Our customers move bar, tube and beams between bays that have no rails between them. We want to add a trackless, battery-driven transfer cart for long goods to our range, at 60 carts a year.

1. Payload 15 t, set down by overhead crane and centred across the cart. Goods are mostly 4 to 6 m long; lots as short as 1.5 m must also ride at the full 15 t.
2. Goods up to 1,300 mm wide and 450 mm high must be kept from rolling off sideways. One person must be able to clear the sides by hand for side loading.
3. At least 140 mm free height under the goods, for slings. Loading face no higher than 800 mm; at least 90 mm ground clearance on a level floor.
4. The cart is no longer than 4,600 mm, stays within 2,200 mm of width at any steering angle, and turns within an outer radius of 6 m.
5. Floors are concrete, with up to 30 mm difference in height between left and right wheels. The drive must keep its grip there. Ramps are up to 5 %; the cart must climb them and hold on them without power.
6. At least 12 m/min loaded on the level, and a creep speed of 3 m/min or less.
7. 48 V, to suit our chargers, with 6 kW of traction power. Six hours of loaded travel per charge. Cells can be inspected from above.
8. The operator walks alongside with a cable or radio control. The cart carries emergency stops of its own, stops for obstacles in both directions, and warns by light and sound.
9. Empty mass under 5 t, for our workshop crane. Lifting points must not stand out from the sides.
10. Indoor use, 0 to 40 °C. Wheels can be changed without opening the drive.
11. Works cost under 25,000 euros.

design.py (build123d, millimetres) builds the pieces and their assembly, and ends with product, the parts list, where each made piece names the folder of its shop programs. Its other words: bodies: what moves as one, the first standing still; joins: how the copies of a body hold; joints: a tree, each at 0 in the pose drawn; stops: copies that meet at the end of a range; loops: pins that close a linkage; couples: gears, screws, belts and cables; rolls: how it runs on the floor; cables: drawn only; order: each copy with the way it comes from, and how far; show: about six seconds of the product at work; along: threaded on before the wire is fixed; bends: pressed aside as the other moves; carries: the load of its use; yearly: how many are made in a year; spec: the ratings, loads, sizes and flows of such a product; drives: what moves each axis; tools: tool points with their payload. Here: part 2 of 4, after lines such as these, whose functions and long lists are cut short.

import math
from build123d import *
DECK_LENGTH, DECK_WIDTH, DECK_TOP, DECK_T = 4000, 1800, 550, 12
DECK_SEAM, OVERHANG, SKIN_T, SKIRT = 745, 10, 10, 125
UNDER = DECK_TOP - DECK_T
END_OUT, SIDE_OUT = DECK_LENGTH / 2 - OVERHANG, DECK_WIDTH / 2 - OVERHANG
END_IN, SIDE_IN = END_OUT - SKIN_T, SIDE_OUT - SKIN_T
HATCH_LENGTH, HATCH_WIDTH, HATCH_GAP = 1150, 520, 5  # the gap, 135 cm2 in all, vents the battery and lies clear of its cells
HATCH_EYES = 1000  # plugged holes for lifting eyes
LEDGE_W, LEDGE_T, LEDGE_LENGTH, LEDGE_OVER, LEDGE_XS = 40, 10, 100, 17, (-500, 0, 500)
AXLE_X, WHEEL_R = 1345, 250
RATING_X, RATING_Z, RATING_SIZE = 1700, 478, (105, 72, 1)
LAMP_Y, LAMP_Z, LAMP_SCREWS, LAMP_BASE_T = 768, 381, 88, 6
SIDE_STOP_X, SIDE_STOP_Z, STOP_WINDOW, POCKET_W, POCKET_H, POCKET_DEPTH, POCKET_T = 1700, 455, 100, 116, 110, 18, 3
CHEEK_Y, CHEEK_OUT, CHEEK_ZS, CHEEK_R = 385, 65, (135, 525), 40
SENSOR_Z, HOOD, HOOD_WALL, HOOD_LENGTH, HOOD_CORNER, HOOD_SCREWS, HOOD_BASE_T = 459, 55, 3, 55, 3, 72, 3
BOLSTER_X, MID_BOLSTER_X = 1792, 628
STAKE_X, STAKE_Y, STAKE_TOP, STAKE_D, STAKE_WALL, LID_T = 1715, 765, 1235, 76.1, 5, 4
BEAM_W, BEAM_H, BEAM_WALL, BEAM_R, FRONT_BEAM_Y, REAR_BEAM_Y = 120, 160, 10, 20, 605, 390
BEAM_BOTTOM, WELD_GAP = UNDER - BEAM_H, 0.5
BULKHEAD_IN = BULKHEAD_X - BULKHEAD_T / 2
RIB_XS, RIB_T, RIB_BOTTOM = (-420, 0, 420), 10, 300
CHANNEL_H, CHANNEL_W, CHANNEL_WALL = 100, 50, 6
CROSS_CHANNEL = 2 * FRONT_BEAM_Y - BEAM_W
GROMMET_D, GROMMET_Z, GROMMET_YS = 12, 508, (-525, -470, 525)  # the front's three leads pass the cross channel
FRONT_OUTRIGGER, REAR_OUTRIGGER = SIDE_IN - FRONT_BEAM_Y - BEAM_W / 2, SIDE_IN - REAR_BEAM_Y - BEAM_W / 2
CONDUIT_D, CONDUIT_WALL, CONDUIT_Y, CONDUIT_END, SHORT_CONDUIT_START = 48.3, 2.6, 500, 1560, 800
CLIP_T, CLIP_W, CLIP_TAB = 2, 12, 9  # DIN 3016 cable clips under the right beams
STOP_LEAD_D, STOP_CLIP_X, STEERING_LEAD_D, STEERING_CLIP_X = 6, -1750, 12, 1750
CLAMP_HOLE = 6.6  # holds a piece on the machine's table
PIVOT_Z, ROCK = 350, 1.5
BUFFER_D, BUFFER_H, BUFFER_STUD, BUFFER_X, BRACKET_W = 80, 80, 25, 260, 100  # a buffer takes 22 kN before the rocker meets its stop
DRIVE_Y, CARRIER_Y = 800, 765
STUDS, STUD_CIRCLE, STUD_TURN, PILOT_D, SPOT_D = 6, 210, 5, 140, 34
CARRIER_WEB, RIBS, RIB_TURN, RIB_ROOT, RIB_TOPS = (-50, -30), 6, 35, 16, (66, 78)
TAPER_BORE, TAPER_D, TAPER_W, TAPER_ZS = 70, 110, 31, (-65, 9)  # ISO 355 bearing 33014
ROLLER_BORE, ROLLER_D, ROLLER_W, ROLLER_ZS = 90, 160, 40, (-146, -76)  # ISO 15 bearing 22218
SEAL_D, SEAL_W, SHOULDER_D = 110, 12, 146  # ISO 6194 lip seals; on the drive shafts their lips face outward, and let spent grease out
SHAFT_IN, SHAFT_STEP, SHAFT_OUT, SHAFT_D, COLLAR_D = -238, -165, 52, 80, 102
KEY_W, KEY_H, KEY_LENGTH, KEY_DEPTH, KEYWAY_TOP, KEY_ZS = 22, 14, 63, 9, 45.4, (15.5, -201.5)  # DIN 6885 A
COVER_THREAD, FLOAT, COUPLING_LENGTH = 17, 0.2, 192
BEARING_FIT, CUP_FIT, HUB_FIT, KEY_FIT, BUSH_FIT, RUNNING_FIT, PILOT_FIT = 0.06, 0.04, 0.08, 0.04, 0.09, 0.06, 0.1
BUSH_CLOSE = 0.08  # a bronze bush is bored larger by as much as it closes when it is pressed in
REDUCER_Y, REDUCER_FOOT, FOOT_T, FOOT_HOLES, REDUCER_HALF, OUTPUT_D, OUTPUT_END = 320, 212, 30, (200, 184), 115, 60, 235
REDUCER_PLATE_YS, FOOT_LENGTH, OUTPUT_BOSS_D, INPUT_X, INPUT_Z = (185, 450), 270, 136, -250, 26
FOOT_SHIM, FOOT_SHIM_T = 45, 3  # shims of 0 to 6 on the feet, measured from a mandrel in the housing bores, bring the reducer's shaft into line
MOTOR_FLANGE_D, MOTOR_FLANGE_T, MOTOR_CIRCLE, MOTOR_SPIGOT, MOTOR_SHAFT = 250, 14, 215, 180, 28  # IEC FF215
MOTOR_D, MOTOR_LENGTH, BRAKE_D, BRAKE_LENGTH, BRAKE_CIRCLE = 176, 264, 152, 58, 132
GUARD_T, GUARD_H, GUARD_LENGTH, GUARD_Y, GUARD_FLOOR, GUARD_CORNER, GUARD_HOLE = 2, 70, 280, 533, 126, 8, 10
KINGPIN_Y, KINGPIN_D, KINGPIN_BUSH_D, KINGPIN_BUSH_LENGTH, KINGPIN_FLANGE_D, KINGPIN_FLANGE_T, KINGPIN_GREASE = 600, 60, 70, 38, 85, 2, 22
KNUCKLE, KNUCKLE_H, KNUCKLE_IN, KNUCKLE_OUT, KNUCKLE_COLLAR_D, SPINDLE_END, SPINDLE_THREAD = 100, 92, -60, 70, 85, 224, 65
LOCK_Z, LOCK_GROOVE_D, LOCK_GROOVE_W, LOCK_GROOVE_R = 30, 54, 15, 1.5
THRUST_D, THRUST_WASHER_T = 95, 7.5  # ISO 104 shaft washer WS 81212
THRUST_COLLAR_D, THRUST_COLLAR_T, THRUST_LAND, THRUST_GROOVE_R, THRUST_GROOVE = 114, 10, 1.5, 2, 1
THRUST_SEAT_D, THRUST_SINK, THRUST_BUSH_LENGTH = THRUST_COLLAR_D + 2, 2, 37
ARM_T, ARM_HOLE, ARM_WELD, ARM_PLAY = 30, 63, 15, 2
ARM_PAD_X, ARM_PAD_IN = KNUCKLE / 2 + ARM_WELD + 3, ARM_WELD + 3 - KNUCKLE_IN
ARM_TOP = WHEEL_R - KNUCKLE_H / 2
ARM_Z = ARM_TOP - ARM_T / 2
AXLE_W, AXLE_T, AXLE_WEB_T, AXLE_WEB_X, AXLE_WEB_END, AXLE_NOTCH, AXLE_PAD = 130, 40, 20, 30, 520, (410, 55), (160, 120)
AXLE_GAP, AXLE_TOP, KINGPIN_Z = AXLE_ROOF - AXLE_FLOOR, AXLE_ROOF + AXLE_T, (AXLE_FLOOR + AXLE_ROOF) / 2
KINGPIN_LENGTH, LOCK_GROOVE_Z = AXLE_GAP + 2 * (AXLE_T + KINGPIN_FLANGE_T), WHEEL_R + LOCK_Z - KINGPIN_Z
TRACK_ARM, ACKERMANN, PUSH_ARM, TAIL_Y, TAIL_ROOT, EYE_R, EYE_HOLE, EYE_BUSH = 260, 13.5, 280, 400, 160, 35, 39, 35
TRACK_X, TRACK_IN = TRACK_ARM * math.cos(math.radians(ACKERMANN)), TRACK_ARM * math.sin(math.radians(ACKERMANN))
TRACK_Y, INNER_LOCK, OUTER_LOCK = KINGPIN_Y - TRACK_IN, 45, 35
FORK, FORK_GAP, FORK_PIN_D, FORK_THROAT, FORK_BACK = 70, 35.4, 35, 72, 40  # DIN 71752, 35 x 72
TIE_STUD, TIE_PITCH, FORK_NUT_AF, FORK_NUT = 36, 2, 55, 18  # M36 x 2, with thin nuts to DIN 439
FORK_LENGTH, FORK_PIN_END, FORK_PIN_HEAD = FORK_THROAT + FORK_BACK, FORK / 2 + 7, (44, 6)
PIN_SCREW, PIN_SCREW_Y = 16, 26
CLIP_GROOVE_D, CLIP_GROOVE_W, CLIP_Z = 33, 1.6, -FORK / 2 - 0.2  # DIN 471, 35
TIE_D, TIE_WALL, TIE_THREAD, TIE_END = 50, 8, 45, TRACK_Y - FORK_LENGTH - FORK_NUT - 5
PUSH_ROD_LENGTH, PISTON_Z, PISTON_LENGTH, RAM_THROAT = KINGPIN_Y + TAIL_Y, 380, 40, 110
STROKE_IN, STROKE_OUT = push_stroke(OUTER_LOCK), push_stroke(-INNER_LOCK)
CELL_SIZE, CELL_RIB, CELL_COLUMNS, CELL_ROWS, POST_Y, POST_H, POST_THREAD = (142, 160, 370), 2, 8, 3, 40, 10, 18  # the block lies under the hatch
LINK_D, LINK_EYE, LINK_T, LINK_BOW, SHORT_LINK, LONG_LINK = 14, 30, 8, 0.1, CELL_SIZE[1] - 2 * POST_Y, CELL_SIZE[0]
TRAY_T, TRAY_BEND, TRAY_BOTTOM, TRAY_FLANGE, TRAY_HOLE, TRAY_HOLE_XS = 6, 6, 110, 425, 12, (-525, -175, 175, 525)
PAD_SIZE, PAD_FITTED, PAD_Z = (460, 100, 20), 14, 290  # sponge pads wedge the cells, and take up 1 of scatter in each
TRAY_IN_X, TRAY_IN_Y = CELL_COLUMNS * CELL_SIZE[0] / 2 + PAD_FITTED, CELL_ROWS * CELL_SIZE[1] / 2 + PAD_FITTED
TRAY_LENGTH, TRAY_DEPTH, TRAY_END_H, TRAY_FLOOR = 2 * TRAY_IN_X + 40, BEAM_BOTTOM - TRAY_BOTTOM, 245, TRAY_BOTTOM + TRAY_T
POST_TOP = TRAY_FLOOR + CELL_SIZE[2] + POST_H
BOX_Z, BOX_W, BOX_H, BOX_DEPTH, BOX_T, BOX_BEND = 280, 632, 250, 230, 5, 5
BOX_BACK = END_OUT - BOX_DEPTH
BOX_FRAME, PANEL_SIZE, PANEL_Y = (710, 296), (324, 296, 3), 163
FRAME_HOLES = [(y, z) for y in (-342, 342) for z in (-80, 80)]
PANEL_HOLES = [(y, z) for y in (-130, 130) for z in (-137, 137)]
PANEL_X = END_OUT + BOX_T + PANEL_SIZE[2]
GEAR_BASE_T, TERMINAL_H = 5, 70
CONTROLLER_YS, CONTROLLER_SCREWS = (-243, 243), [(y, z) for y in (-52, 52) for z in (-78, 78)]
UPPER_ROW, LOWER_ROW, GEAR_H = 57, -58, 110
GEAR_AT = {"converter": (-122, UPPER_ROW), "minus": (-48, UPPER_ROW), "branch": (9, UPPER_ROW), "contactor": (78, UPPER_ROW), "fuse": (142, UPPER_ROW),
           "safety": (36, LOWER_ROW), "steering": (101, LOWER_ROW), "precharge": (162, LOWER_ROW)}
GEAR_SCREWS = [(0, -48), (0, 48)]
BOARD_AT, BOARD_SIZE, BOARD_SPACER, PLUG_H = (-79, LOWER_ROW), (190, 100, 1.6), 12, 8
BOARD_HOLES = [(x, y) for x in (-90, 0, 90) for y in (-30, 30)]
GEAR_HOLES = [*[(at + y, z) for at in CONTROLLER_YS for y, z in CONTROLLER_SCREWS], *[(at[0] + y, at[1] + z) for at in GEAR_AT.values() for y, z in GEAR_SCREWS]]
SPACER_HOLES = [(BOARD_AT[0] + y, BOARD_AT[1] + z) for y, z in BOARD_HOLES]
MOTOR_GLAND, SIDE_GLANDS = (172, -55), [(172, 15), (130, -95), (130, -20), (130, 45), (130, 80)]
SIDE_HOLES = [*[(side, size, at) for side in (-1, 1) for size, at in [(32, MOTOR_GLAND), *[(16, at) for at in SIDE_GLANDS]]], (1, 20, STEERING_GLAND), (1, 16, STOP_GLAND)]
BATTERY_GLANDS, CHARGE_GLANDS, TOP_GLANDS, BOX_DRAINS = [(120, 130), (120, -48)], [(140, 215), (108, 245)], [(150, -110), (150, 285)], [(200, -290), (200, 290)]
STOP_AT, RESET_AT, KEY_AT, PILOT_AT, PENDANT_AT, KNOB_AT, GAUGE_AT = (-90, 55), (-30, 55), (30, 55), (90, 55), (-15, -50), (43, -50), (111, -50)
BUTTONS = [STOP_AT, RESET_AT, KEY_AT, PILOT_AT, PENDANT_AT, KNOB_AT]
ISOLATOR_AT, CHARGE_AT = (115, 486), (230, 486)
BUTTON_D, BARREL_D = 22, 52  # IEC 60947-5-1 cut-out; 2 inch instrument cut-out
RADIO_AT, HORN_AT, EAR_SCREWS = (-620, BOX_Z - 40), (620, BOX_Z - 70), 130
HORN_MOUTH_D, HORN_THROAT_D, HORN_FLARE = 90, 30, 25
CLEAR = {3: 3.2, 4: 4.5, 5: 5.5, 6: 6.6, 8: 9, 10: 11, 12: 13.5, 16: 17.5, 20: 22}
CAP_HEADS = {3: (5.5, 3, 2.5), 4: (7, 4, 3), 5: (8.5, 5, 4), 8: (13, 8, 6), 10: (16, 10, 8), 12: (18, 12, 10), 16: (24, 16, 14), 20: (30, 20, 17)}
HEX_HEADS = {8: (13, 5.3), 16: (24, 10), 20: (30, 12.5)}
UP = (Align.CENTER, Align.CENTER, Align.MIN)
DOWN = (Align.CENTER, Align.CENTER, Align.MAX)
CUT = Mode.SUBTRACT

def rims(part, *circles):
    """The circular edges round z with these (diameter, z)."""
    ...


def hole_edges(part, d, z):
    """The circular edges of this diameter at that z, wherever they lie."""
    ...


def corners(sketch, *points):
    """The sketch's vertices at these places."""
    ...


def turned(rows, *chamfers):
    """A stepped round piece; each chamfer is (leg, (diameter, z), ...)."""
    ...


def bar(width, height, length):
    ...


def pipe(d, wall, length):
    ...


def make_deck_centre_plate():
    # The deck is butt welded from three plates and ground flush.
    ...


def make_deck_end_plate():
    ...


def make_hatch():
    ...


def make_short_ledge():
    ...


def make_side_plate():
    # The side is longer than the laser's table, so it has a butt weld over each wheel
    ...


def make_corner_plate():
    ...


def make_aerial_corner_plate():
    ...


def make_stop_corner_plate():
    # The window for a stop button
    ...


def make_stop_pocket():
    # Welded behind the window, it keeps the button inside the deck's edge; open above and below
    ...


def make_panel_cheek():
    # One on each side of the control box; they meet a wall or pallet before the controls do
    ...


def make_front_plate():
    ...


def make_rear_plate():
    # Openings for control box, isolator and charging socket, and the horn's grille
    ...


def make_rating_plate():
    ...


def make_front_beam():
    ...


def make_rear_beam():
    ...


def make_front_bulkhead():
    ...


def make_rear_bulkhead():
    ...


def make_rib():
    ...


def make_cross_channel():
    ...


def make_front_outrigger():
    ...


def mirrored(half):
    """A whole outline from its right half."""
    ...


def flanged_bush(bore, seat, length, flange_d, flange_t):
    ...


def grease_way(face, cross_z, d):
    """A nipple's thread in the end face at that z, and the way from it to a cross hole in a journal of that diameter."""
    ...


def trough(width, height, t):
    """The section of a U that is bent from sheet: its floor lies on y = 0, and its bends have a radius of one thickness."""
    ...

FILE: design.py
# ================================================================ rear axle and steering

def axle_plate():
    """Both bores of a kingpin are ground in one stroke, once the axle is welded."""
    with BuildPart() as piece:
        with BuildSketch():
            SlotCenterToCenter(2 * KINGPIN_Y, AXLE_W)
            with GridLocations(2 * KINGPIN_Y, 0, 2, 1):
                Circle(KINGPIN_BUSH_D / 2, mode=CUT)
        extrude(amount=AXLE_T)
    return piece.part


def make_axle_flange():
    # The lower one. Its top is the outer face, from which the bushes go in.
    with BuildPart() as piece:
        add(axle_plate())
        chamfer(hole_edges(piece, KINGPIN_BUSH_D, AXLE_T), 1)
    return piece.part


def make_upper_axle_flange():
    # The seats under it are ground square to the bores in the same holding, and back the whole collar of each thrust bush.
    with BuildPart() as piece:
        add(axle_plate())
        with GridLocations(2 * KINGPIN_Y, 0, 2, 1):
            Cylinder(THRUST_SEAT_D / 2, THRUST_SINK, align=UP, mode=CUT)
        chamfer(hole_edges(piece, KINGPIN_BUSH_D, THRUST_SINK), 1)
    return piece.part


def make_axle_web():
    # The steering arms and their welds swing into the notches under its ends.
    (start, height), end = AXLE_NOTCH, AXLE_WEB_END
    with BuildPart() as piece:
        with BuildSketch() as sketch:
            Polygon(*mirrored([(start, 0), (start, height), (end, height), (end, AXLE_GAP)]), align=None)
            fillet(corners(sketch, (-start, height), (start, height)), 20)
        extrude(amount=AXLE_WEB_T)
    return piece.part


def make_axle_pad():
    return bar(*AXLE_PAD, BEAM_BOTTOM - AXLE_TOP)


def make_kingpin_bush():
    return flanged_bush(KINGPIN_D + BUSH_CLOSE, KINGPIN_BUSH_D, KINGPIN_BUSH_LENGTH, KINGPIN_FLANGE_D, KINGPIN_FLANGE_T)


def make_thrust_bush():
    # The kingpin's upper bush. Its collar carries the wheel's load on a hardened washer, 20 MPa at 8 t; the bore sees 32 MPa.
    # Grease from the pin comes down the bore, runs out through four grooves across the thrust face, and lifts the V-ring's lip to leave.
    seat, bore, face = KINGPIN_BUSH_D + BUSH_FIT, KINGPIN_D + BUSH_CLOSE, THRUST_COLLAR_T + THRUST_LAND
    with BuildPart() as piece:
        add(turned([(seat, -THRUST_BUSH_LENGTH, 0), (THRUST_COLLAR_D, 0, THRUST_COLLAR_T), (THRUST_D, THRUST_COLLAR_T, face), (bore, face, -THRUST_BUSH_LENGTH)],
                   (0.8, (seat, -THRUST_BUSH_LENGTH), (bore, -THRUST_BUSH_LENGTH), (bore, face))))
        with Locations((0, 0, face + THRUST_GROOVE_R - THRUST_GROOVE)):
            for turn in ((90, 0, 0), (0, 90, 0)):
                Cylinder(THRUST_GROOVE_R, THRUST_COLLAR_D, rotation=turn, mode=CUT)
    return piece.part


def make_kingpin():
    d, half = KINGPIN_D - RUNNING_FIT, KINGPIN_LENGTH / 2
    with BuildPart() as piece:
        Cylinder(d / 2, KINGPIN_LENGTH)
        chamfer(piece.edges().filter_by(GeomType.CIRCLE), 2)
        add([grease_way(end * half, end * (half - KINGPIN_GREASE), d) for end in (-1, 1)], mode=CUT)
        with BuildSketch(Plane.XZ):
            with Locations((LOCK_GROOVE_D / 2, LOCK_GROOVE_Z)):
                RectangleRounded(10, LOCK_GROOVE_W, LOCK_GROOVE_R, align=(Align.MIN, Align.CENTER))
        revolve(axis=Axis.Z, mode=CUT)
    return piece.part


SPINDLE_SHOULDER, SPINDLE_SEAT_END = CARRIER_Y - KINGPIN_Y + TAPER_ZS[0], CARRIER_Y - KINGPIN_Y + TAPER_ZS[1] + TAPER_W - 5
RELIEF_D, RELIEF_W, SPINDLE_D, SPINDLE_FILLET = 62, 4, TAPER_BORE - 0.02, 1.2


def make_knuckle():
    # z runs out along the spindle, y up along the kingpin.
    seat, relief = SPINDLE_D, SPINDLE_SEAT_END + RELIEF_W
    with BuildPart() as piece:
        add(turned([(KNUCKLE_COLLAR_D, KNUCKLE_OUT, SPINDLE_SHOULDER), (seat, SPINDLE_SHOULDER, SPINDLE_SEAT_END), (RELIEF_D, SPINDLE_SEAT_END, relief),
                    (SPINDLE_THREAD, relief, SPINDLE_END), (0, SPINDLE_END, KNUCKLE_OUT)],
                   (1, (KNUCKLE_COLLAR_D, SPINDLE_SHOULDER), (seat, SPINDLE_SEAT_END)), (1.5, (SPINDLE_THREAD, SPINDLE_END))))
        fillet(rims(piece, (seat, SPINDLE_SHOULDER)), SPINDLE_FILLET)
        with Locations((0, 0, KNUCKLE_IN)):
            Box(KNUCKLE, KNUCKLE_H, KNUCKLE_OUT - KNUCKLE_IN, align=UP)
        Cylinder(KINGPIN_D / 2, KNUCKLE_H, rotation=(90, 0, 0), mode=CUT)
        chamfer([e for e in piece.edges().filter_by(GeomType.CIRCLE) if abs(e.radius - KINGPIN_D / 2) < 0.01 and e.center().Y < 0], 1)
        with Locations(Plane(origin=(KNUCKLE / 2, LOCK_Z, 0), z_dir=(1, 0, 0))):
            Hole(6, KNUCKLE / 2)
    return piece.part


def lever(eye, *roots):
    """The outline of a lever that tapers from its lower and upper root point to a round end about its eye."""
    reach, way = Vector(*eye), math.copysign(1, eye[0])
    tips = []
    for side, root in zip((-1, 1), roots):
        away = Vector(*root) - reach
        tips.append(reach + away.normalized().rotate(Axis.Z, -way * side * math.degrees(math.acos(EYE_R / away.length))) * EYE_R)
    with BuildSketch() as outline:
        Polygon(Vector(*roots[0]), *tips, Vector(*roots[1]), align=None)
        with Locations(eye):
            Circle(EYE_R)
            Circle(EYE_HOLE / 2, mode=CUT)
    return outline.sketch


def welded_arm(*eyes):
    """A pad that is welded under a knuckle, with a lever to each eye; z runs down from the knuckle, and the last eye leans inboard.

    Fillets of ARM_WELD run along both sides and the inner end of the knuckle. They see 51 MPa while 8 t are steered at the worse lock, and
    145 MPa when the push rod's peak, 19 kNm, meets a blocked wheel (225 at the far lock, through the tie rod); they bear 260."""
    inboard = math.copysign(1, eyes[-1][1])
    ys = sorted((inboard * ARM_PAD_IN, -inboard * KNUCKLE_OUT))
    levers = [lever(eye, *[(math.copysign(ARM_PAD_X, eye[0]), y) for y in ys]) for eye in eyes]
    with BuildPart() as piece:
        with BuildSketch() as sketch:
            with Locations((0, sum(ys) / 2)):
                Rectangle(2 * ARM_PAD_X, ARM_PAD_IN + KNUCKLE_OUT)
            if len(eyes) == 1:
                fillet(corners(sketch, *[(ARM_PAD_X, y) for y in ys]), 10)
            add(levers)
            Circle(ARM_HOLE / 2, mode=CUT)
            with Locations(*[(share * x, share * y) for x, y in eyes for share in (0.45, 0.8)]):
                Circle(CLAMP_HOLE / 2, mode=CUT)
        extrude(amount=ARM_T)
        chamfer(hole_edges(piece, EYE_HOLE, ARM_T), 1)
    return piece.part


def make_track_arm():
    # On the right knuckle.
    return welded_arm((-TRACK_X, TRACK_IN))


def make_push_arm():
    # On the left knuckle. Push rod and tie rod lie on opposite sides of the kingpin, so their forces add in its weld: 92 kN at most.
    return welded_arm((PUSH_ARM, 0), (-TRACK_X, -TRACK_IN))


def make_tail_arm():
    # Welded on the axle's lower flange and rear web; it holds the push rod's tail.
    root = AXLE_WEB_X + AXLE_WEB_T
    outline = lever((PUSH_ARM, 0), (root, -TAIL_ROOT), (root, 0))
    with BuildPart() as piece:
        with BuildSketch():
            add(outline)
            with Locations((PUSH_ARM - 60, -20), (root + 50, -TAIL_ROOT / 2 + 10)):
                Circle(CLAMP_HOLE / 2, mode=CUT)
        extrude(amount=ARM_T)
        chamfer(hole_edges(piece, EYE_HOLE, ARM_T), 1)
    return piece.part


def make_tie_rod():
    # A thick tube, whose bore is the core size of the forks' thread.
    with BuildPart() as piece:
        Cylinder(TIE_D / 2, 2 * TIE_END)
        Hole(TIE_D / 2 - TIE_WALL)
        for end in (-1, 1):
            with Locations(Plane(origin=(0, 0, end * TIE_END), z_dir=(0, 0, end))):
                Hole(TIE_STUD / 2, TIE_THREAD + 8)
    return piece.part


def make_fork_pin():
    # A set screw locks it in the fork's upper cheek, so that it turns only in the greased bush.
    d, head, groove = FORK_PIN_D - RUNNING_FIT, FORK / 2 + FORK_PIN_HEAD[1], CLIP_Z - CLIP_GROOVE_W
    with BuildPart() as piece:
        add(turned([(d, -FORK_PIN_END, groove), (CLIP_GROOVE_D, groove, CLIP_Z), (d, CLIP_Z, FORK / 2),
                    (FORK_PIN_HEAD[0], FORK / 2, head), (0, head, -FORK_PIN_END)], (1, (d, -FORK_PIN_END), (FORK_PIN_HEAD[0], head))))
        add(grease_way(head, 0, d), mode=CUT)
    return piece.part


# ================================================================ battery tray

def make_tray():
    wall = TRAY_IN_Y + TRAY_T
    inside = [(TRAY_FLANGE, TRAY_DEPTH), (TRAY_IN_Y, TRAY_DEPTH), (TRAY_IN_Y, TRAY_T)]
    outside = [(wall, 0), (wall, TRAY_DEPTH - TRAY_T), (TRAY_FLANGE, TRAY_DEPTH - TRAY_T)]
    both = lambda *points: [(side * y, z) for y, z in points for side in (-1, 1)]
    with BuildPart() as piece:
        with BuildSketch(Plane.YZ) as section:
            Polygon(*outside, *inside, *[(-y, z) for y, z in reversed(outside + inside)], align=None)
            fillet(corners(section, *both(inside[2], outside[1])), TRAY_BEND)
            fillet(corners(section, *both(inside[1], outside[0])), TRAY_BEND + TRAY_T)
        extrude(amount=TRAY_LENGTH / 2, both=True)
        with Locations(*[(x, side * REAR_BEAM_Y) for x in TRAY_HOLE_XS for side in (-1, 1)]):
            Hole(TRAY_HOLE / 2)
    return piece.part


def make_tray_end():
    # Its cut corners clear the bends and drain the tray.
    with BuildPart() as piece:
        with BuildSketch() as sketch:
            Rectangle(2 * (TRAY_IN_Y - WELD_GAP), TRAY_END_H, align=(Align.CENTER, Align.MIN))
            chamfer(sketch.vertices().group_by(Axis.Y)[0], 15)
        extrude(amount=TRAY_T)
    return piece.part


# ================================================================ control box

def make_box_shell():
    # Back and sides. The back lies on z = 0; x runs across the cart and y up.
    with BuildPart() as piece:
        with BuildSketch(Plane.XZ) as section:
            Rectangle(BOX_W + 2 * BOX_T, BOX_DEPTH, align=(Align.CENTER, Align.MIN))
            with Locations((0, BOX_T)):
                Rectangle(BOX_W, BOX_DEPTH, align=(Align.CENTER, Align.MIN), mode=CUT)
            outer, inner = section.vertices().group_by(Axis.Y)[:2]
            fillet(outer, BOX_BEND + BOX_T)
            fillet(corners(section, *[(v.X, v.Y) for v in inner]), BOX_BEND)
        extrude(amount=BOX_H / 2 - BOX_T, both=True)
        for size, places in ((5, GEAR_HOLES), (3, SPACER_HOLES)):
            with Locations(*places):
                Cylinder(size / 2, BOX_T, align=UP, mode=CUT)
        for side, size, (depth, y) in SIDE_HOLES:
            with Locations(Plane(origin=(side * (BOX_W / 2 + BOX_T), y, depth), z_dir=(side, 0, 0))):
                Hole(size / 2, BOX_T)
    return piece.part


def box_plate(*holes):
    with BuildPart() as piece:
        with BuildSketch() as sketch:
            Rectangle(BOX_DEPTH, BOX_W + 2 * BOX_T, align=(Align.MIN, Align.CENTER))
            fillet(sketch.vertices().group_by(Axis.X)[0], BOX_BEND + BOX_T)
            for size, places in holes:
                with Locations(*places):
                    Circle(size / 2, mode=CUT)
        extrude(amount=BOX_T)
    return piece.part


def make_box_roof():
    return box_plate((25, BATTERY_GLANDS), (20, CHARGE_GLANDS), (16, TOP_GLANDS))


def make_box_floor():
    return box_plate((6, BOX_DRAINS))


def make_box_frame():
    with BuildPart() as piece:
        with BuildSketch():
            RectangleRounded(*BOX_FRAME, 8)
            RectangleRounded(BOX_W - 12, BOX_H - 2 * BOX_T - 12, 6, mode=CUT)
            with Locations(*FRAME_HOLES, *[(y + side * PANEL_Y, z) for side in (-1, 1) for y, z in PANEL_HOLES]):
                Circle(3.5, mode=CUT)
        extrude(amount=BOX_T)
    return piece.part


def panel(buttons, barrels):
    with BuildPart() as piece:
        with BuildSketch():
            RectangleRounded(*PANEL_SIZE[:2], 6)
            for d, places in ((7, PANEL_HOLES), (BUTTON_D + 0.4, buttons), (BARREL_D + 0.4, barrels)):
                for place in places:
                    with Locations(place):
                        Circle(d / 2, mode=CUT)
        extrude(amount=PANEL_SIZE[2])
    return piece.part


def make_control_panel():
    return panel(BUTTONS, [GAUGE_AT])


def make_power_panel():
    # A plain cover over fuses and contactor.
    return panel([], [])


def make_panel_strip():
    # Welded behind the power panel's edge, it closes the joint between the two panels.
    return bar(30, BOX_H - 2 * BOX_T - 14, PANEL_SIZE[2])


def make_relay_board():
    with BuildPart() as piece:
        with BuildSketch():
            Rectangle(*BOARD_SIZE[:2])
            with Locations(*BOARD_HOLES):
                Circle(CLEAR[3] / 2, mode=CUT)
        extrude(amount=BOARD_SIZE[2])
    return piece.part


# ================================================================ sensor hoods

def make_hood():
    # A roof and two cheeks, open below.
    outline = trough(HOOD, HOOD, HOOD_WALL)
    with BuildPart() as piece:
        with BuildSketch():
            with Locations((0, HOOD / 2)):
                add(outline, rotation=180)
        extrude(amount=HOOD_LENGTH)
        fillet(piece.edges().filter_by(Axis.X).group_by(Axis.Y)[0].group_by(Axis.Z)[-1], HOOD_CORNER)
    return piece.part


def make_hood_base():
    with BuildPart() as piece:
        with BuildSketch():
            RectangleRounded(HOOD_SCREWS + 14, HOOD + 4, 3)
            Circle(9.5, mode=CUT)
            with GridLocations(HOOD_SCREWS, 0, 2, 1):
                Circle(CLEAR[5] / 2, mode=CUT)
        extrude(amount=HOOD_BASE_T)
    return piece.part


# ================================================================ bought: fasteners

def hexagon(across, height, bore=0):
    """A hexagon with turned corners, standing on z = 0."""
    with BuildPart() as piece:
        Cylinder(across / math.sqrt(3) + 0.01, height, align=UP)
        chamfer(piece.edges().filter_by(GeomType.CIRCLE), min(0.07 * across, 0.2 * height))
        with BuildSketch():
            RegularPolygon(across / 2, 6, major_radius=False)
            if bore:
                Circle(bore / 2, mode=CUT)
        extrude(amount=height, mode=Mode.INTERSECT)
    return piece.part


def socket_screw(d, length, head, height, key, edge):
    with BuildPart() as piece:
        add(turned([(d, -length, 0), (head, 0, height), (0, height, -length)], (0.4, (d, -length)), (edge, (head, height))))
        with BuildSketch(Plane.XY.offset(height)):
            RegularPolygon(key / 2, 6, major_radius=False)
        extrude(amount=-0.55 * height, mode=CUT)
    return piece.part


def make_cap_screw(d, length):
    return socket_screw(d, length, *CAP_HEADS[d], 0.08 * d)


def make_panel_screw():
    return socket_screw(6, 16, 10.5, 3.3, 4, 2.4)


def make_bolt(d, length):
    with BuildPart() as piece:
        add(hexagon(*HEX_HEADS[d]))
        add(turned([(d, -length, 0), (0, 0, -length)], (0.6, (d, -length))))
    return piece.part


def insulated_head(bore=0):
    """The flanged plastic hexagon that covers a terminal's bolt or nut."""
    with BuildPart() as piece:
        Cylinder(14, 3, align=UP)
        add(hexagon(22, 14))
        if bore:
            Cylinder(bore / 2, 12, align=UP, mode=CUT)
    return piece.part


POST_BOLT = 22


def make_post_bolt():
    with BuildPart() as piece:
        add(insulated_head())
        add(turned([(10, -POST_BOLT, 0), (0, 0, -POST_BOLT)], (0.6, (10, -POST_BOLT))))
    return piece.part


SET_SCREW = 20


def make_set_screw(d, length, socket):
    with BuildPart() as piece:
        add(turned([(d, -length, 0), (0, 0, -length)], (0.6, (d, -length))))
        with BuildSketch():
            RegularPolygon(d / 4, 6, major_radius=False)
        extrude(amount=-socket, mode=CUT)
    return piece.part


def make_foot_shim():
    # Its slot opens toward -x.
    with BuildPart() as piece:
        with BuildSketch():
            RectangleRounded(FOOT_SHIM, FOOT_SHIM, 3)
            with Locations((-FOOT_SHIM / 2, 0)):
                SlotCenterToCenter(FOOT_SHIM, CLEAR[20], mode=CUT)
        extrude(amount=FOOT_SHIM_T)
    return piece.part


def make_buffer():
    return turned([(12, -BUFFER_STUD, 0), (BUFFER_D, 0, BUFFER_H), (0, BUFFER_H, -BUFFER_STUD)], (5, (BUFFER_D, BUFFER_H)))


def make_washer(bore, outside, thickness):
    return pipe(outside, (outside - bore) / 2, thickness)


def make_key():
    with BuildPart() as piece:
        with BuildSketch():
            SlotOverall(KEY_LENGTH, KEY_W)
        extrude(amount=KEY_H)
    return piece.part


def make_circlip():
    with BuildPart() as piece:
        add(pipe(CLIP_GROOVE_D + 8, 4, 1.5))
        with Locations((CLIP_GROOVE_D / 2, 0)):
            Box(12, 3, 4, mode=CUT)
    return piece.part


def make_grease_nipple():
    # DIN 71412 A, M10 x 1
    with BuildPart() as piece:
        add(hexagon(11, 4))
        add(turned([(10, -5.5, 0), (4.5, 0, 7), (6.5, 7, 10.5), (0, 10.5, -5.5)], (1.4, (6.5, 10.5))))
    return piece.part


def make_spindle_nut():
    # ISO 2982 KM13, with a locking insert
    with BuildPart() as piece:
        add(pipe(85, (85 - SPINDLE_THREAD) / 2, 14))
        with PolarLocations(42.5, 4):
            Box(6, 7, 30, mode=CUT)
    return piece.part


def make_board_spacer():
    with BuildPart() as piece:
        add(hexagon(5.5, BOARD_SPACER))
        Cylinder(1.5, 6, align=DOWN)
        with Locations((0, 0, BOARD_SPACER)):
            Hole(1.5, 7)
    return piece.part


# ================================================================ bought: bearings, seals and drive units

def ring(*points):
    with BuildPart() as piece:
        with BuildSketch(Plane.XZ):
            Polygon(*points, align=None)
        revolve(axis=Axis.Z)
    return piece.part


RACE_R = 72

def make_roller_outer_ring():
    with BuildPart() as piece:
        add(turned([(ROLLER_D, 0, ROLLER_W), (ROLLER_BORE, ROLLER_W, 0)], (1.5, (ROLLER_D, 0), (ROLLER_D, ROLLER_W))))
        with Locations((0, 0, ROLLER_W / 2)):
            Sphere(RACE_R, mode=CUT)
    return piece.part


def make_roller_inner_ring():
    # Drawn in one with its two rows of rollers
    with BuildPart() as piece:
        add(turned([(106, 0, 4), (2 * RACE_R, 4, 19), (112, 19, 21), (2 * RACE_R, 21, ROLLER_W - 4), (106, ROLLER_W - 4, ROLLER_W), (ROLLER_BORE, ROLLER_W, 0)],
                   (1.5, (ROLLER_BORE, 0), (ROLLER_BORE, ROLLER_W))))
        with Locations((0, 0, ROLLER_W / 2)):
            Sphere(RACE_R - 0.03, mode=Mode.INTERSECT)
    return piece.part


def make_taper_cup():
    return ring((TAPER_D / 2 - 1, 0), (TAPER_D / 2, 1), (TAPER_D / 2, 25.5), (52, 25.5), (47, 0))


def make_taper_cone():
    # Drawn in one with its rollers
    bore = TAPER_BORE / 2
    return ring((bore + 1, 1), (40, 1), (40, 3), (47.55, 3), (51.95, 25.5), (43, 28), (43, TAPER_W), (bore + 1.5, TAPER_W), (bore, TAPER_W - 1.5), (bore, 2))


def make_thrust_seal():
    # Its bore is under size and is stretched over the washer; its lip presses on the thrust bush's collar.
    r, lip = THRUST_D / 2, THRUST_WASHER_T + THRUST_LAND + 0.3
    return ring((r - 1, 0), (r + 6, 0), (r + 6, 4), (r + 1.5, 5.6), (r + 8.5, lip - 1.1), (r + 8, lip), (r - 1, 6.5))


def make_lip_seal(bore):
    # As sold: the lip is under the shaft's size, and the rubber jacket over the seat's.
    r, jacket = bore / 2 - 0.4, SEAL_D / 2 + 0.15
    return ring((r, 7), (r + 2, 0), (jacket, 0), (jacket, SEAL_W), (SEAL_D / 2 - 2, SEAL_W), (SEAL_D / 2 - 2, 2.5), (r + 4, 2.5), (r + 3, 10), (r, 9))


def make_eye_bush():
    # It stands out of the arm on both sides, and takes the fork's cheeks. It sees 54 MPa in use, and bears 140.
    return turned([(EYE_HOLE + 0.06, 0, EYE_BUSH), (FORK_PIN_D, EYE_BUSH, 0)], (0.5, (EYE_HOLE + 0.06, 0), (EYE_HOLE + 0.06, EYE_BUSH)))


OUTPUT_KEY = (34, 18, 110)  # DIN 6885 on a shaft end of 60 x 120: reach from the axis, width, length


def make_coupling():
    # The drive shaft enters at z = 0 and the reducer's shaft at the other end. Its two hubs and sleeve are drawn in one
    split_at = SHAFT_IN - SHAFT_STEP - 1
    with BuildPart() as piece:
        add(turned([(100, -COUPLING_LENGTH, -122), (140, -122, -90), (170, -90, -62), (140, -62, -30), (120, -30, 0),
                    (SHAFT_D, 0, split_at), (OUTPUT_D, split_at, -COUPLING_LENGTH)], (1, (SHAFT_D, 0), (OUTPUT_D, -COUPLING_LENGTH))))
        Box(KEYWAY_TOP, KEY_W, -split_at, align=(Align.MIN, Align.CENTER, Align.MAX), mode=CUT)
        Box(OUTPUT_KEY[0] + 0.4, OUTPUT_KEY[1], COUPLING_LENGTH, align=(Align.MIN, Align.CENTER, Align.MAX), mode=CUT)
    return piece.part


INPUT_FACE = Plane.YZ.shift_origin((0, 0, INPUT_Z)).offset(INPUT_X)
GEAR_R, GEAR_W, PINION_END = 100, 44, 149


def make_reducer_case():
    # Hung feet up; the output lies along y and the input points to -x.
    neck = REDUCER_FOOT - FOOT_T
    with BuildPart() as piece:
        with BuildSketch(Plane.XZ) as side:
            Polygon((-135, neck), (-135, -65), (-85, -120), (75, -120), (130, -65), (130, neck), align=None)
            fillet([v for v in side.vertices() if v.Y < 0], 40)
        extrude(amount=72, both=True)
        with BuildSketch(Plane.XY.offset(neck)):
            RectangleRounded(FOOT_LENGTH, 2 * REDUCER_HALF, 15)
            with GridLocations(*FOOT_HOLES, 2, 2):
                Circle(CLEAR[20] / 2, mode=CUT)
        extrude(amount=FOOT_T)
        Cylinder(OUTPUT_BOSS_D / 2, 2 * REDUCER_HALF, rotation=(90, 0, 0))
        with Locations(INPUT_FACE):
            Cylinder(MOTOR_FLANGE_D / 2, 20, align=UP)
            Cone(95, 65, -125 - INPUT_X, align=UP)
            for r, depth in ((MOTOR_SPIGOT / 2, 5), (25.1, 80), (19.1, PINION_END + 15)):
                Cylinder(r, depth, align=UP, mode=CUT)
            with Locations((0, 0, 72)):
                Cylinder(36.1, 16, mode=CUT)
            with PolarLocations(MOTOR_CIRCLE / 2, 4, 45):
                Cylinder(6, 20, align=UP, mode=CUT)
        Cylinder(OUTPUT_D / 2 + 0.05, 2 * REDUCER_HALF, rotation=(90, 0, 0), mode=CUT)
        Cylinder(GEAR_R + 2, GEAR_W + 0.2, rotation=(90, 0, 0), mode=CUT)
    return piece.part


def make_reducer_output():
    with BuildPart() as piece:
        add(turned([(OUTPUT_D, -REDUCER_HALF, -GEAR_W / 2), (2 * GEAR_R, -GEAR_W / 2, GEAR_W / 2), (OUTPUT_D, GEAR_W / 2, OUTPUT_END), (0, OUTPUT_END, -REDUCER_HALF)], (1, (OUTPUT_D, OUTPUT_END))))
        with BuildSketch(Plane.YZ):
            with Locations((0, (REDUCER_HALF + OUTPUT_END) / 2)):
                SlotOverall(OUTPUT_KEY[2], OUTPUT_KEY[1], rotation=90)
        extrude(amount=OUTPUT_KEY[0])
    return piece.part


def make_reducer_input():
    with BuildPart() as piece:
        add(turned([(50, 6, 64.1), (72, 64.1, 79.9), (38, 79.9, PINION_END), (0, PINION_END, 62), (MOTOR_SHAFT, 62, 6)]))
        Box(17.3, 8, 62, align=(Align.MIN, Align.CENTER, Align.MIN), mode=CUT)
    return piece.part


TERMINAL_BOX_Z, MOTOR_SOCKETS = -95, ((-95, 26), (-130, 16))


def make_motor_stator():
    # The flange's face lies on z = 0, the terminal box toward +y, with plug sockets on both sides.
    with BuildPart() as piece:
        add(turned([(MOTOR_D, -MOTOR_LENGTH, -MOTOR_FLANGE_T), (MOTOR_FLANGE_D, -MOTOR_FLANGE_T, 0), (MOTOR_SPIGOT - 0.04, 0, 4),
                    (MOTOR_SHAFT + 0.1, 4, -39.9), (102, -39.9, -220.1), (MOTOR_SHAFT + 0.1, -220.1, -MOTOR_LENGTH)], (5, (MOTOR_D, -MOTOR_LENGTH))))
        with Locations((0, 0, -135)):
            with PolarLocations(MOTOR_D / 2, 16, 11.25):
                Box(14, 5, 190)
        with Locations((0, MOTOR_D / 2 + 15, TERMINAL_BOX_Z - 5)):
            Box(100, 60, 100)
        for z, d in MOTOR_SOCKETS:
            with Locations((0, MOTOR_D / 2 + 22, z)):
                Cylinder(d / 2, 120, rotation=(0, 90, 0))
        with PolarLocations(MOTOR_CIRCLE / 2, 4, 45):
            Cylinder(CLEAR[12] / 2, MOTOR_FLANGE_T, align=DOWN, mode=CUT)
        with Locations((0, 0, -MOTOR_LENGTH)):
            with PolarLocations(BRAKE_CIRCLE / 2, 3, 30):
                Cylinder(4, 18, align=UP, mode=CUT)
    return piece.part


def make_motor_rotor():
    tail = -MOTOR_LENGTH - 24
    with BuildPart() as piece:
        add(turned([(MOTOR_SHAFT, tail, -220), (100, -220, -40), (MOTOR_SHAFT, -40, 60), (0, 60, tail)]))
        with Locations((0, 0, 10), (0, 0, tail - 24)):
            Box(17, 8, 45, align=(Align.MIN, Align.CENTER, Align.MIN))
        split(bisect_by=Plane.XY.offset(tail), keep=Keep.TOP)
    return piece.part


def make_brake_body():
    # With its hand release.
    with BuildPart() as piece:
        add(turned([(BRAKE_D, -BRAKE_LENGTH, 0), (50, 0, -5.8), (116, -5.8, -16.2), (50, -16.2, -30), (0, -30, -BRAKE_LENGTH)], (3, (BRAKE_D, -BRAKE_LENGTH))))
        with PolarLocations(BRAKE_CIRCLE / 2, 3, 30):
            Hole(CLEAR[8] / 2)
        with Locations(Plane(origin=(0, -BRAKE_D / 2 + 5, -35), z_dir=(0, -1, 0))):
            Cylinder(5, 55, align=UP)
            with Locations((0, 0, 55)):
                Sphere(11)
    return piece.part


def make_brake_disc():
    with BuildPart() as piece:
        add(turned([(46, -24, -16), (112, -16, -6), (46, -6, -3), (MOTOR_SHAFT, -3, -24)]))
        Box(17.3, 8, 60, align=(Align.MIN, Align.CENTER, Align.CENTER), mode=CUT)
    return piece.part


def fork(throat=FORK_THROAT):
    """A fork about its pin on the y axis; its back lies FORK_BACK beyond its throat, along z."""
    with BuildPart() as piece:
        with BuildSketch(Plane.XZ):
            Rectangle(FORK, throat + 25, align=(Align.CENTER, Align.MIN))
            Circle(FORK / 2)
            Circle(FORK_PIN_D / 2, mode=CUT)
        extrude(amount=FORK / 2, both=True)
        Box(FORK, FORK_GAP, 2 * throat, mode=CUT)
        with Locations((0, 0, throat + 25)):
            Cylinder(30, FORK_BACK - 25, align=UP)
        with Locations((0, PIN_SCREW_Y)):
            Cylinder(4, FORK / 2, align=DOWN, mode=CUT)
    return piece.part


FORK_STUD = FORK_NUT + 5 + TIE_THREAD


def make_tie_fork():
    with BuildPart() as piece:
        add(fork())
        with Locations((0, 0, FORK_LENGTH)):
            Cylinder(TIE_STUD / 2, FORK_STUD, align=UP)
    return piece.part


PUSH_MOTOR_Y, PUSH_MOTOR_D, PUSH_MOTOR_END, PUSH_GLAND = 120, 130, 470, 20
PUSH_TUBE_D, PUSH_TUBE_END, RAM_D, PISTON_D = 110, 680, 60, 90


def make_push_rod_body():
    # Tail fork, gear case, screw tube, and the motor above the tube; the cable enters beside the tail pin, where it moves least.
    with BuildPart() as piece:
        add(fork())
        with BuildSketch(Plane.XY.offset(FORK_LENGTH)):
            with Locations((0, PUSH_MOTOR_Y / 2)):
                SlotCenterToCenter(PUSH_MOTOR_Y, PUSH_MOTOR_D + 6, rotation=90)
        extrude(amount=80)
        for y, d, end in ((0, PUSH_TUBE_D, PUSH_TUBE_END), (PUSH_MOTOR_Y, PUSH_MOTOR_D, PUSH_MOTOR_END)):
            with Locations((0, y, FORK_LENGTH)):
                Cylinder(d / 2, end - FORK_LENGTH, align=UP)
        with Locations((0, PUSH_MOTOR_Y, FORK_LENGTH)):
            Cylinder(STEERING_LEAD_D, PUSH_GLAND, align=DOWN)
        with Locations((0, 0, PISTON_Z + STROKE_IN)):
            Cylinder(PISTON_D / 2 + 0.05, STROKE_OUT - STROKE_IN + PISTON_LENGTH, align=UP, mode=CUT)
            Cylinder(RAM_D / 2 + 0.05, PUSH_ROD_LENGTH, align=UP, mode=CUT)
    return piece.part


def make_push_rod_ram():
    with BuildPart() as piece:
        with Locations(Plane(origin=(0, 0, PUSH_ROD_LENGTH), x_dir=(-1, 0, 0), z_dir=(0, 0, -1))):
            add(fork(RAM_THROAT))
        with Locations((0, 0, PISTON_Z)):
            Cylinder(PISTON_D / 2, PISTON_LENGTH, align=UP)
            Cylinder(RAM_D / 2, PUSH_ROD_LENGTH - RAM_THROAT - FORK_BACK - PISTON_Z, align=UP)
    return piece.part


# ================================================================ bought: electrics

def make_cell():
    # The cells touch at their corner ribs, which leave air between their walls.
    length, width, height = CELL_SIZE
    with BuildPart() as piece:
        with BuildSketch():
            Rectangle(length - 2 * CELL_RIB, width - 2 * CELL_RIB)
            with GridLocations(length - 20, width - 20, 2, 2):
                Rectangle(20, 20)
        extrude(amount=height)
        with Locations((0, 0, height)):
            Cylinder(15, 8, align=UP)
            with GridLocations(0, 2 * POST_Y, 1, 2):
                Cylinder(14, POST_H, align=UP)
        with Locations((0, -POST_Y, height + POST_H), (0, POST_Y, height + POST_H)):
            Hole(5, POST_THREAD)
    return piece.part


def make_link(pitch):
    # A bowed, insulated cable between two moulded eyes; it gives as the cells scatter, swell and settle.
    half = (pitch - LINK_EYE / 2) / 2
    with BuildLine(Plane.XY.offset(LINK_T / 2)) as way:
        SagittaArc((-half, 0), (half, 0), LINK_BOW * pitch)
    with BuildPart() as piece:
        with BuildSketch(Plane(origin=way.line @ 0, z_dir=way.line % 0)):
            Circle(LINK_D / 2)
        sweep(path=way.line)
        with GridLocations(pitch, 0, 2, 1):
            Cylinder(LINK_EYE / 2, 2 * LINK_D, mode=CUT)
            Cylinder(LINK_EYE / 2, LINK_T, align=UP)
            Hole(CLEAR[10] / 2)
    return piece.part


LUG_REACH, LUG_AXIS, LUG_TURN = 48, 9, 35
CUBE_REACH, CUBE_TOP, CUBE_STUD = 40, 15, 18


def make_cell_pad():
    return bar(*PAD_SIZE)


def make_battery_fuse():
    # An insulated bar on the plus post; the cube fuse and the lug lie on its stud.
    with BuildPart() as piece:
        with BuildSketch():
            with Locations((CUBE_REACH / 2, 0)):
                SlotCenterToCenter(CUBE_REACH, LINK_EYE)
            Circle(CLEAR[10] / 2, mode=CUT)
        extrude(amount=LINK_T)
        with Locations((CUBE_REACH, 0)):
            Box(22, 22, CUBE_TOP, align=UP)
            Cylinder(5, CUBE_TOP + CUBE_STUD, align=UP)
    return piece.part


def make_cable_lug():
    with BuildPart() as piece:
        with BuildSketch():
            with Locations((8, 0)):
                SlotOverall(46, LINK_EYE)
            Circle(CLEAR[10] / 2, mode=CUT)
        extrude(amount=LINK_T)
        with Locations(Plane(origin=(LUG_REACH, 0, LUG_AXIS), z_dir=(1, 0, 0))):
            Cylinder(8.5, 28, align=DOWN)
    return piece.part


def switchgear(size, body, screws, terminals, d=14):
    """A unit on a base plate with its fixing holes, and terminal posts that face the panels and all end at one height."""
    with BuildPart() as piece:
        with BuildSketch():
            RectangleRounded(*size, 4)
            with Locations(*screws):
                Circle(CLEAR[5] / 2, mode=CUT)
        extrude(amount=GEAR_BASE_T)
        with BuildSketch():
            RectangleRounded(*body[:2], 5)
        extrude(amount=body[2])
        with Locations(*terminals):
            Cylinder(d / 2, TERMINAL_H, align=UP)
    return piece.part


CONTROLLER_POSTS = {"plus": (-35, 55), "minus": (35, 55), "command": (-45, -5), "signal": (0, SIDE_GLANDS[0][1]), "motor": (0, MOTOR_GLAND[1])}
GEAR_POSTS = {
    "converter": {"plus": (38, -20), "minus": (38, 20), "out": (-30, -20)},
    "minus": {"battery": (0, 10), "left": (-9, -12), "right": (9, -12), "charge": (-9, -30), "steering": (9, -30), "converter": (-9, 30), "gauge": (9, 30)},
    "branch": {"in": (20, -23), "left": (-20, 23), "right": (20, 23), "steering": (-3, -23), "precharge": (-23, -23)},
    "contactor": {"in": (15, -23), "out": (-15, -23), "coil": (0, 5)},
    "fuse": {"in": (-12, 10), "out": (-12, -23), "charge": (15, 28), "control": (15, -23)},
    "safety": {"stop": (-6, 30), "rear stop": (6, 30), "reset": (-6, 10), "front stop": (6, 10), "board": (0, -10), "contactor": (0, -30)},
    "steering": {"plus": (-25, 25), "minus": (0, 25), "command": (-25, 0), "knob": (-25, -25), "motor": (25, -25)},
    "precharge": {"in": (0, -25), "out": (0, 25)},
}


def make_motor_controller():
    with BuildPart() as piece:
        add(switchgear((130, 170), (126, 140, 56), CONTROLLER_SCREWS, CONTROLLER_POSTS.values()))
        with Locations(CONTROLLER_POSTS["motor"]):
            Cylinder(13, TERMINAL_H, align=UP)
    return piece.part


def row_unit(name, width, height, d=14):
    """Switchgear for one of the two rows."""
    return switchgear((width, GEAR_H), (width - 4, GEAR_H - 30, height), GEAR_SCREWS, GEAR_POSTS[name].values(), d)


def make_gland(thread, cable):
    across = thread + 4
    with BuildPart() as piece:
        add(hexagon(across, 5, cable + 0.4))
        add(turned([(thread, -8, 5), (across - 1, 5, 14 + thread / 2), (cable + 0.4, 14 + thread / 2, -8)], (2, (across - 1, 14 + thread / 2))))
    return piece.part


def make_conduit_bush():
    plug, bore = CONDUIT_D - 2 * CONDUIT_WALL + 0.8, CONDUIT_D - 2 * CONDUIT_WALL - 3
    return turned([(plug, -15, 0), (CONDUIT_D - 0.5, 0, 4), (bore, 4, -15)], (1.5, (bore, 4)), (0.8, (plug, -15)))


def make_grommet():
    return turned([(GROMMET_D + 0.6, -CHANNEL_WALL - 2, 0), (GROMMET_D + 5, 0, 2), (6.4, 2, -CHANNEL_WALL - 2)], (0.6, (GROMMET_D + 0.6, -CHANNEL_WALL - 2)))


def clip_eye(d):
    """Where a lead of that diameter lies in its clip."""
    return CLIP_TAB + d / 2, 0, CLIP_T + d / 2


def make_cable_clip(d):
    # It lies on z = 0 with its screw at the origin; the lead runs along y.
    x, _, z = clip_eye(d)
    with BuildPart() as piece:
        with BuildSketch(Plane.XZ):
            with Locations((x, 0)):
                Rectangle(x + CLIP_W / 2, CLIP_T, align=(Align.MAX, Align.MIN))
            with Locations((x, z + 0.1)):
                Circle(z)
                Circle(d / 2 + 0.2, mode=CUT)
        extrude(amount=CLIP_W / 2, both=True)
        Hole(CLEAR[5] / 2)
    return piece.part


DEVICE_DEPTH, DEVICE_THREAD = 55, 20


def device(d, *front):
    """A panel device: a threaded barrel behind z = 0 and (diameter, height) steps in front."""
    rows, z = [(d - 2, -DEVICE_DEPTH, -DEVICE_THREAD), (d, -DEVICE_THREAD, 0)], 0
    for across, height in front:
        rows.append((across, z, z + height))
        z += height
    return turned([*rows, (0, z, -DEVICE_DEPTH)], (min(front[-1][1] / 2, 4), (front[-1][0], z)))


def with_handle(body, size, z):
    with BuildPart() as piece:
        add(body)
        with Locations((0, 0, z)):
            Box(*size, align=UP)
    return piece.part


def make_stop_button():
    return device(BUTTON_D, (30, 10), (20, 8), (40, 14))


def make_reset_button():
    return device(BUTTON_D, (30, 10), (22, 3))


def make_speed_knob():
    return device(BUTTON_D, (30, 4), (26, 18))


def make_key_switch():
    return with_handle(device(BUTTON_D, (30, 10)), (2.5, 20, 24), 10)


def make_power_lamp():
    return device(BUTTON_D, (30, 4), (24, 10))


def make_pendant_socket():
    return device(BUTTON_D, (32, 3), (27, 16))


def make_charge_gauge():
    return device(BARREL_D, (60, 6))


def make_isolator():
    return with_handle(device(BARREL_D, (72, 14)), (14, 60, 22), 14)


def make_charging_socket():
    return device(BARREL_D, (70, 5), (62, 22))


def make_lamp_base():
    with BuildPart() as piece:
        with BuildSketch():
            RectangleRounded(46, 78, 14)
            SlotOverall(LAMP_SCREWS + 12, 14, rotation=90)
            with GridLocations(0, LAMP_SCREWS, 1, 2):
                Circle(CLEAR[4] / 2, mode=CUT)
        extrude(amount=LAMP_BASE_T)
        Cylinder(7.5, SKIN_T + 5, align=DOWN)
    return piece.part


def make_lamp_lens():
    with BuildPart() as piece:
        for z, width, height in ((0, 44, 74), (18, 42, 70), (36, 24, 36)):
            with BuildSketch(Plane.XY.offset(LAMP_BASE_T + z)) as outline:
                Rectangle(width, height)
                chamfer(outline.vertices(), width / 4)
        loft(ruled=True)
    return piece.part


SENSOR_TAIL = 45


def make_obstacle_sensor():
    with BuildPart() as piece:
        with BuildSketch():
            RectangleRounded(40, 40, 4)
        extrude(amount=38)
        Cylinder(9, SENSOR_TAIL, align=DOWN)
        with Locations((0, -9, 38), (0, 9, 38)):
            Hole(7, 2)
    return piece.part


def make_aerial():
    with BuildPart() as piece:
        add(hexagon(17, 6))
        add(turned([(12, -SKIN_T - 4, 6), (11, 6, 22), (0, 22, -SKIN_T - 4)], (3, (11, 22))))
    return piece.part


EAR_UNIT_DEPTH = 48


def eared(outline):
    """A unit with two fixing ears."""
    with BuildPart() as piece:
        with BuildSketch():
            SlotOverall(EAR_SCREWS + 18, 30)
            with GridLocations(EAR_SCREWS, 0, 2, 1):
                Circle(CLEAR[5] / 2, mode=CUT)
        extrude(amount=GEAR_BASE_T)
        extrude(outline, amount=EAR_UNIT_DEPTH)
        fillet(piece.edges().group_by(Axis.Z)[-1], 5)
    return piece.part


def make_radio_receiver():
    return eared(RectangleRounded(105, 150, 10))


def make_horn():
    # Its mouth lies in the face of its ears, against the grille; its lead enters at the back
    case = eared(Circle(50))
    with BuildPart() as piece:
        add(case)
        Cone(HORN_MOUTH_D / 2, HORN_THROAT_D / 2, HORN_FLARE, align=UP, mode=CUT)
    return piece.part


# ================================================================ places

SIDES = (-1, 1)  # left, right
TURNED = Rot(0, 0, 180)


def facing(at, z, x=None):
    """A place whose z points that way; its y is up unless x is given."""
    return Location(Plane(origin=at, z_dir=z, x_dir=x or Vector(0, 0, 1).cross(Vector(z))))


def across(x):
    return facing((x, 0, 0), (1, 0, 0))


def both_ends(*places):
    return [turn * place for turn in (Location(), TURNED) for place in places]


def bolt_circle(frames, d, count, z, first=0, flip=False):
    return [frame * Rot(0, 0, first + 360 * k / count) * Pos(d / 2, 0, z) * Rot(180 * flip, 0, 0) for frame in frames for k in range(count)]


def on(frames, *places):
    return [frame * place for frame in frames for place in places]


def copies(piece, *places):
    return [place * piece for place in places]


OVER = Rot(180, 0, 0)
DRIVE_AXES = [facing((-AXLE_X, side * DRIVE_Y, WHEEL_R), (0, side, 0)) for side in SIDES]
DRIVE_WHEELS = on(DRIVE_AXES, Rot(0, 0, STUD_TURN))
CARRIER_WHEELS = [facing((AXLE_X, side * CARRIER_Y, WHEEL_R), (0, side, 0)) * Rot(0, 0, RIB_TURN - 30) for side in SIDES]
REDUCERS = [Pos(-AXLE_X, side * REDUCER_Y, WHEEL_R) for side in SIDES]
MOTORS = [facing((-AXLE_X + INPUT_X, side * REDUCER_Y, WHEEL_R + INPUT_Z), (1, 0, 0)) for side in SIDES]
KINGPINS = [Pos(AXLE_X, side * KINGPIN_Y, 0) for side in SIDES]
KNUCKLES = [facing((AXLE_X, side * KINGPIN_Y, WHEEL_R), (0, side, 0)) for side in SIDES]
PIVOT = [facing((-AXLE_X, 0, PIVOT_Z), (end, 0, 0)) for end in (-1, 1)]
BUFFERS = [Pos(BUFFER_X - AXLE_X, side * FRONT_BEAM_Y, BEAM_BOTTOM - BUFFER_H) for side in SIDES]
ARMS = on(KINGPINS, Pos(0, 0, ARM_TOP) * OVER)
TRACK_EYES = [(AXLE_X - TRACK_X, side * TRACK_Y, ARM_Z) for side in SIDES]
RAM_EYE, TAIL_EYE = (AXLE_X + PUSH_ARM, -KINGPIN_Y, ARM_Z), (AXLE_X + PUSH_ARM, TAIL_Y, ARM_Z)
EYES = [Pos(*at) for at in (*TRACK_EYES, RAM_EYE, TAIL_EYE)]
FORKS = [facing(at, (0, -side, 0)) for at, side in zip(TRACK_EYES, SIDES)]
SEATS = both_ends(*[Pos(STAKE_X, side * STAKE_Y, DECK_TOP) for side in SIDES])
ENDS = [facing((end * END_OUT, 0, 0), (end, 0, 0)) for end in (-1, 1)]
LAMPS, SENSORS = on(ENDS, Pos(-LAMP_Y, LAMP_Z), Pos(LAMP_Y, LAMP_Z)), on(ENDS, Pos(0, SENSOR_Z))
POCKETS = [Pos(end * SIDE_STOP_X, SIDE_IN - POCKET_DEPTH, SIDE_STOP_Z) for end in (-1, 1)]
SIDE_STOPS = on(POCKETS, facing((0, POCKET_T, 0), (0, 1, 0)))
STOP_CLIP = facing((STOP_CLIP_X, FRONT_BEAM_Y, BEAM_BOTTOM), (0, 0, -1), (-1, 0, 0))
STEERING_CLIP = facing((STEERING_CLIP_X, REAR_BEAM_Y, BEAM_BOTTOM), (0, 0, -1), (0, 1, 0))
EAR_UNITS = [facing((END_IN, y, z), (-1, 0, 0)) for y, z in (RADIO_AT, HORN_AT)]
CELL_XS = [(k - (CELL_COLUMNS - 1) / 2) * CELL_SIZE[0] for k in range(CELL_COLUMNS)]
CELL_YS = [(k - (CELL_ROWS - 1) / 2) * CELL_SIZE[1] for k in range(CELL_ROWS)]
OUTER_POST = CELL_YS[-1] + POST_Y
MINUS_POLE, PLUS_POLE = [Pos(x, -OUTER_POST, POST_TOP) * Rot(0, 0, LUG_TURN) for x in (CELL_XS[0], CELL_XS[-1])]
LUGS = [MINUS_POLE, PLUS_POLE * Pos(CUBE_REACH, 0, CUBE_TOP)]
GUARDS = [Pos(-AXLE_X, side * GUARD_Y, GUARD_FLOOR) * Rot(0, 0, 90 - side * 90) for side in SIDES]
TRAY_SCREWS = [Pos(x, side * REAR_BEAM_Y, BEAM_BOTTOM - TRAY_T) * OVER for x in TRAY_HOLE_XS for side in SIDES]
FEET = on(REDUCERS, *[Pos(i * FOOT_HOLES[0] / 2, j * FOOT_HOLES[1] / 2, REDUCER_FOOT - FOOT_T) * OVER for i in (-1, 1) for j in (-1, 1)])
BOX = facing((BOX_BACK, 0, BOX_Z), (1, 0, 0))
WALL = BOX * Pos(0, 0, BOX_T)
CONTROL_PANEL, POWER_PANEL = [facing((PANEL_X, side * PANEL_Y, BOX_Z), (1, 0, 0)) for side in SIDES]
BEHIND = Pos(0, 0, -PANEL_SIZE[2]) * OVER
ISOLATOR, CHARGER = on(ENDS[1:], Pos(*ISOLATOR_AT), Pos(*CHARGE_AT))
GEAR = {name: WALL * Pos(*at) for name, at in GEAR_AT.items()}


def side_gland(side, at):
    return facing((BOX_BACK + at[0], side * (BOX_W / 2 + BOX_T), BOX_Z + at[1]), (0, side, 0))


def top_gland(at):
    return Pos(BOX_BACK + at[0], at[1], BOX_Z + BOX_H / 2)


if __name__ == "__main__":
    assembly = Compound(children=[
        Pos(0, 0, UNDER) * make_deck_centre_plate(),  # Deck centre plate-1
        *copies(make_deck_end_plate(), *both_ends(Pos(DECK_SEAM, 0, UNDER))),  # Deck end plate
        Pos(0, 0, UNDER) * make_hatch(),  # Hatch-1
        *copies(make_set_screw(12, DECK_T, 4.7), *both_ends(Pos(HATCH_EYES / 2, 0, DECK_TOP))),  # Hatch plug
        *copies(make_short_ledge(), *both_ends(*[facing((x - LEDGE_LENGTH / 2, (HATCH_WIDTH + LEDGE_W) / 2 - LEDGE_OVER, UNDER - LEDGE_T / 2), (1, 0, 0)) for x in LEDGE_XS])),  # Short ledge
        *copies(make_side_plate(), *both_ends(facing((0, -SIDE_IN, 0), (0, -1, 0)))),  # Side plate
        facing((-AXLE_X, -SIDE_OUT, 0), (0, 1, 0)) * make_corner_plate(),  # Corner plate-1
        *copies(make_stop_corner_plate(), facing((-AXLE_X, SIDE_IN, 0), (0, 1, 0)), facing((AXLE_X, SIDE_OUT, 0), (0, -1, 0))),  # Stop corner plate
        *copies(make_stop_pocket(), *POCKETS),  # Stop pocket
        facing((AXLE_X, -SIDE_IN, 0), (0, -1, 0)) * make_aerial_corner_plate(),  # Aerial corner plate-1
        TURNED * across(END_IN) * make_front_plate(),  # Front plate-1
        across(END_IN) * make_rear_plate(),  # Rear plate-1
        *copies(make_panel_cheek(), *[facing((END_OUT, side * CHEEK_Y + SKIN_T / 2, 0), (0, -1, 0)) for side in SIDES]),  # Panel cheek
        facing((RATING_X, -SIDE_OUT, RATING_Z), (0, -1, 0)) * make_rating_plate(),  # Rating plate-1
        *copies(make_front_beam(), *[facing((-END_IN, side * FRONT_BEAM_Y, UNDER - BEAM_H / 2), (1, 0, 0)) for side in SIDES]),  # Front beam
        *copies(make_rear_beam(), *[facing((-BULKHEAD_IN, side * REAR_BEAM_Y, UNDER - BEAM_H / 2), (1, 0, 0)) for side in SIDES]),  # Rear beam
        TURNED * across(BULKHEAD_IN) * make_front_bulkhead(),  # Front bulkhead-1
        across(BULKHEAD_IN) * make_rear_bulkhead(),  # Rear bulkhead-1
        *copies(make_rib(), *reversed(both_ends(*[across(x - RIB_T / 2) for x in RIB_XS]))),  # Rib
        facing((-BOLSTER_X, -CROSS_CHANNEL / 2, UNDER - CHANNEL_H / 2), (0, 1, 0), (0, 0, -1)) * make_cross_channel(),  # Cross channel-1
        *copies(make_grommet(), *[facing((-BOLSTER_X, y, GROMMET_Z), (1, 0, 0)) for y in GROMMET_YS]),  # Grommet
        *copies(make_front_outrigger(), *[facing((-BOLSTER_X, y, UNDER - CHANNEL_H / 2), (0, 1, 0), (0, 0, -1)) for y in (-SIDE_IN, SIDE_IN - FRONT_OUTRIGGER)]),  # Front outrigger
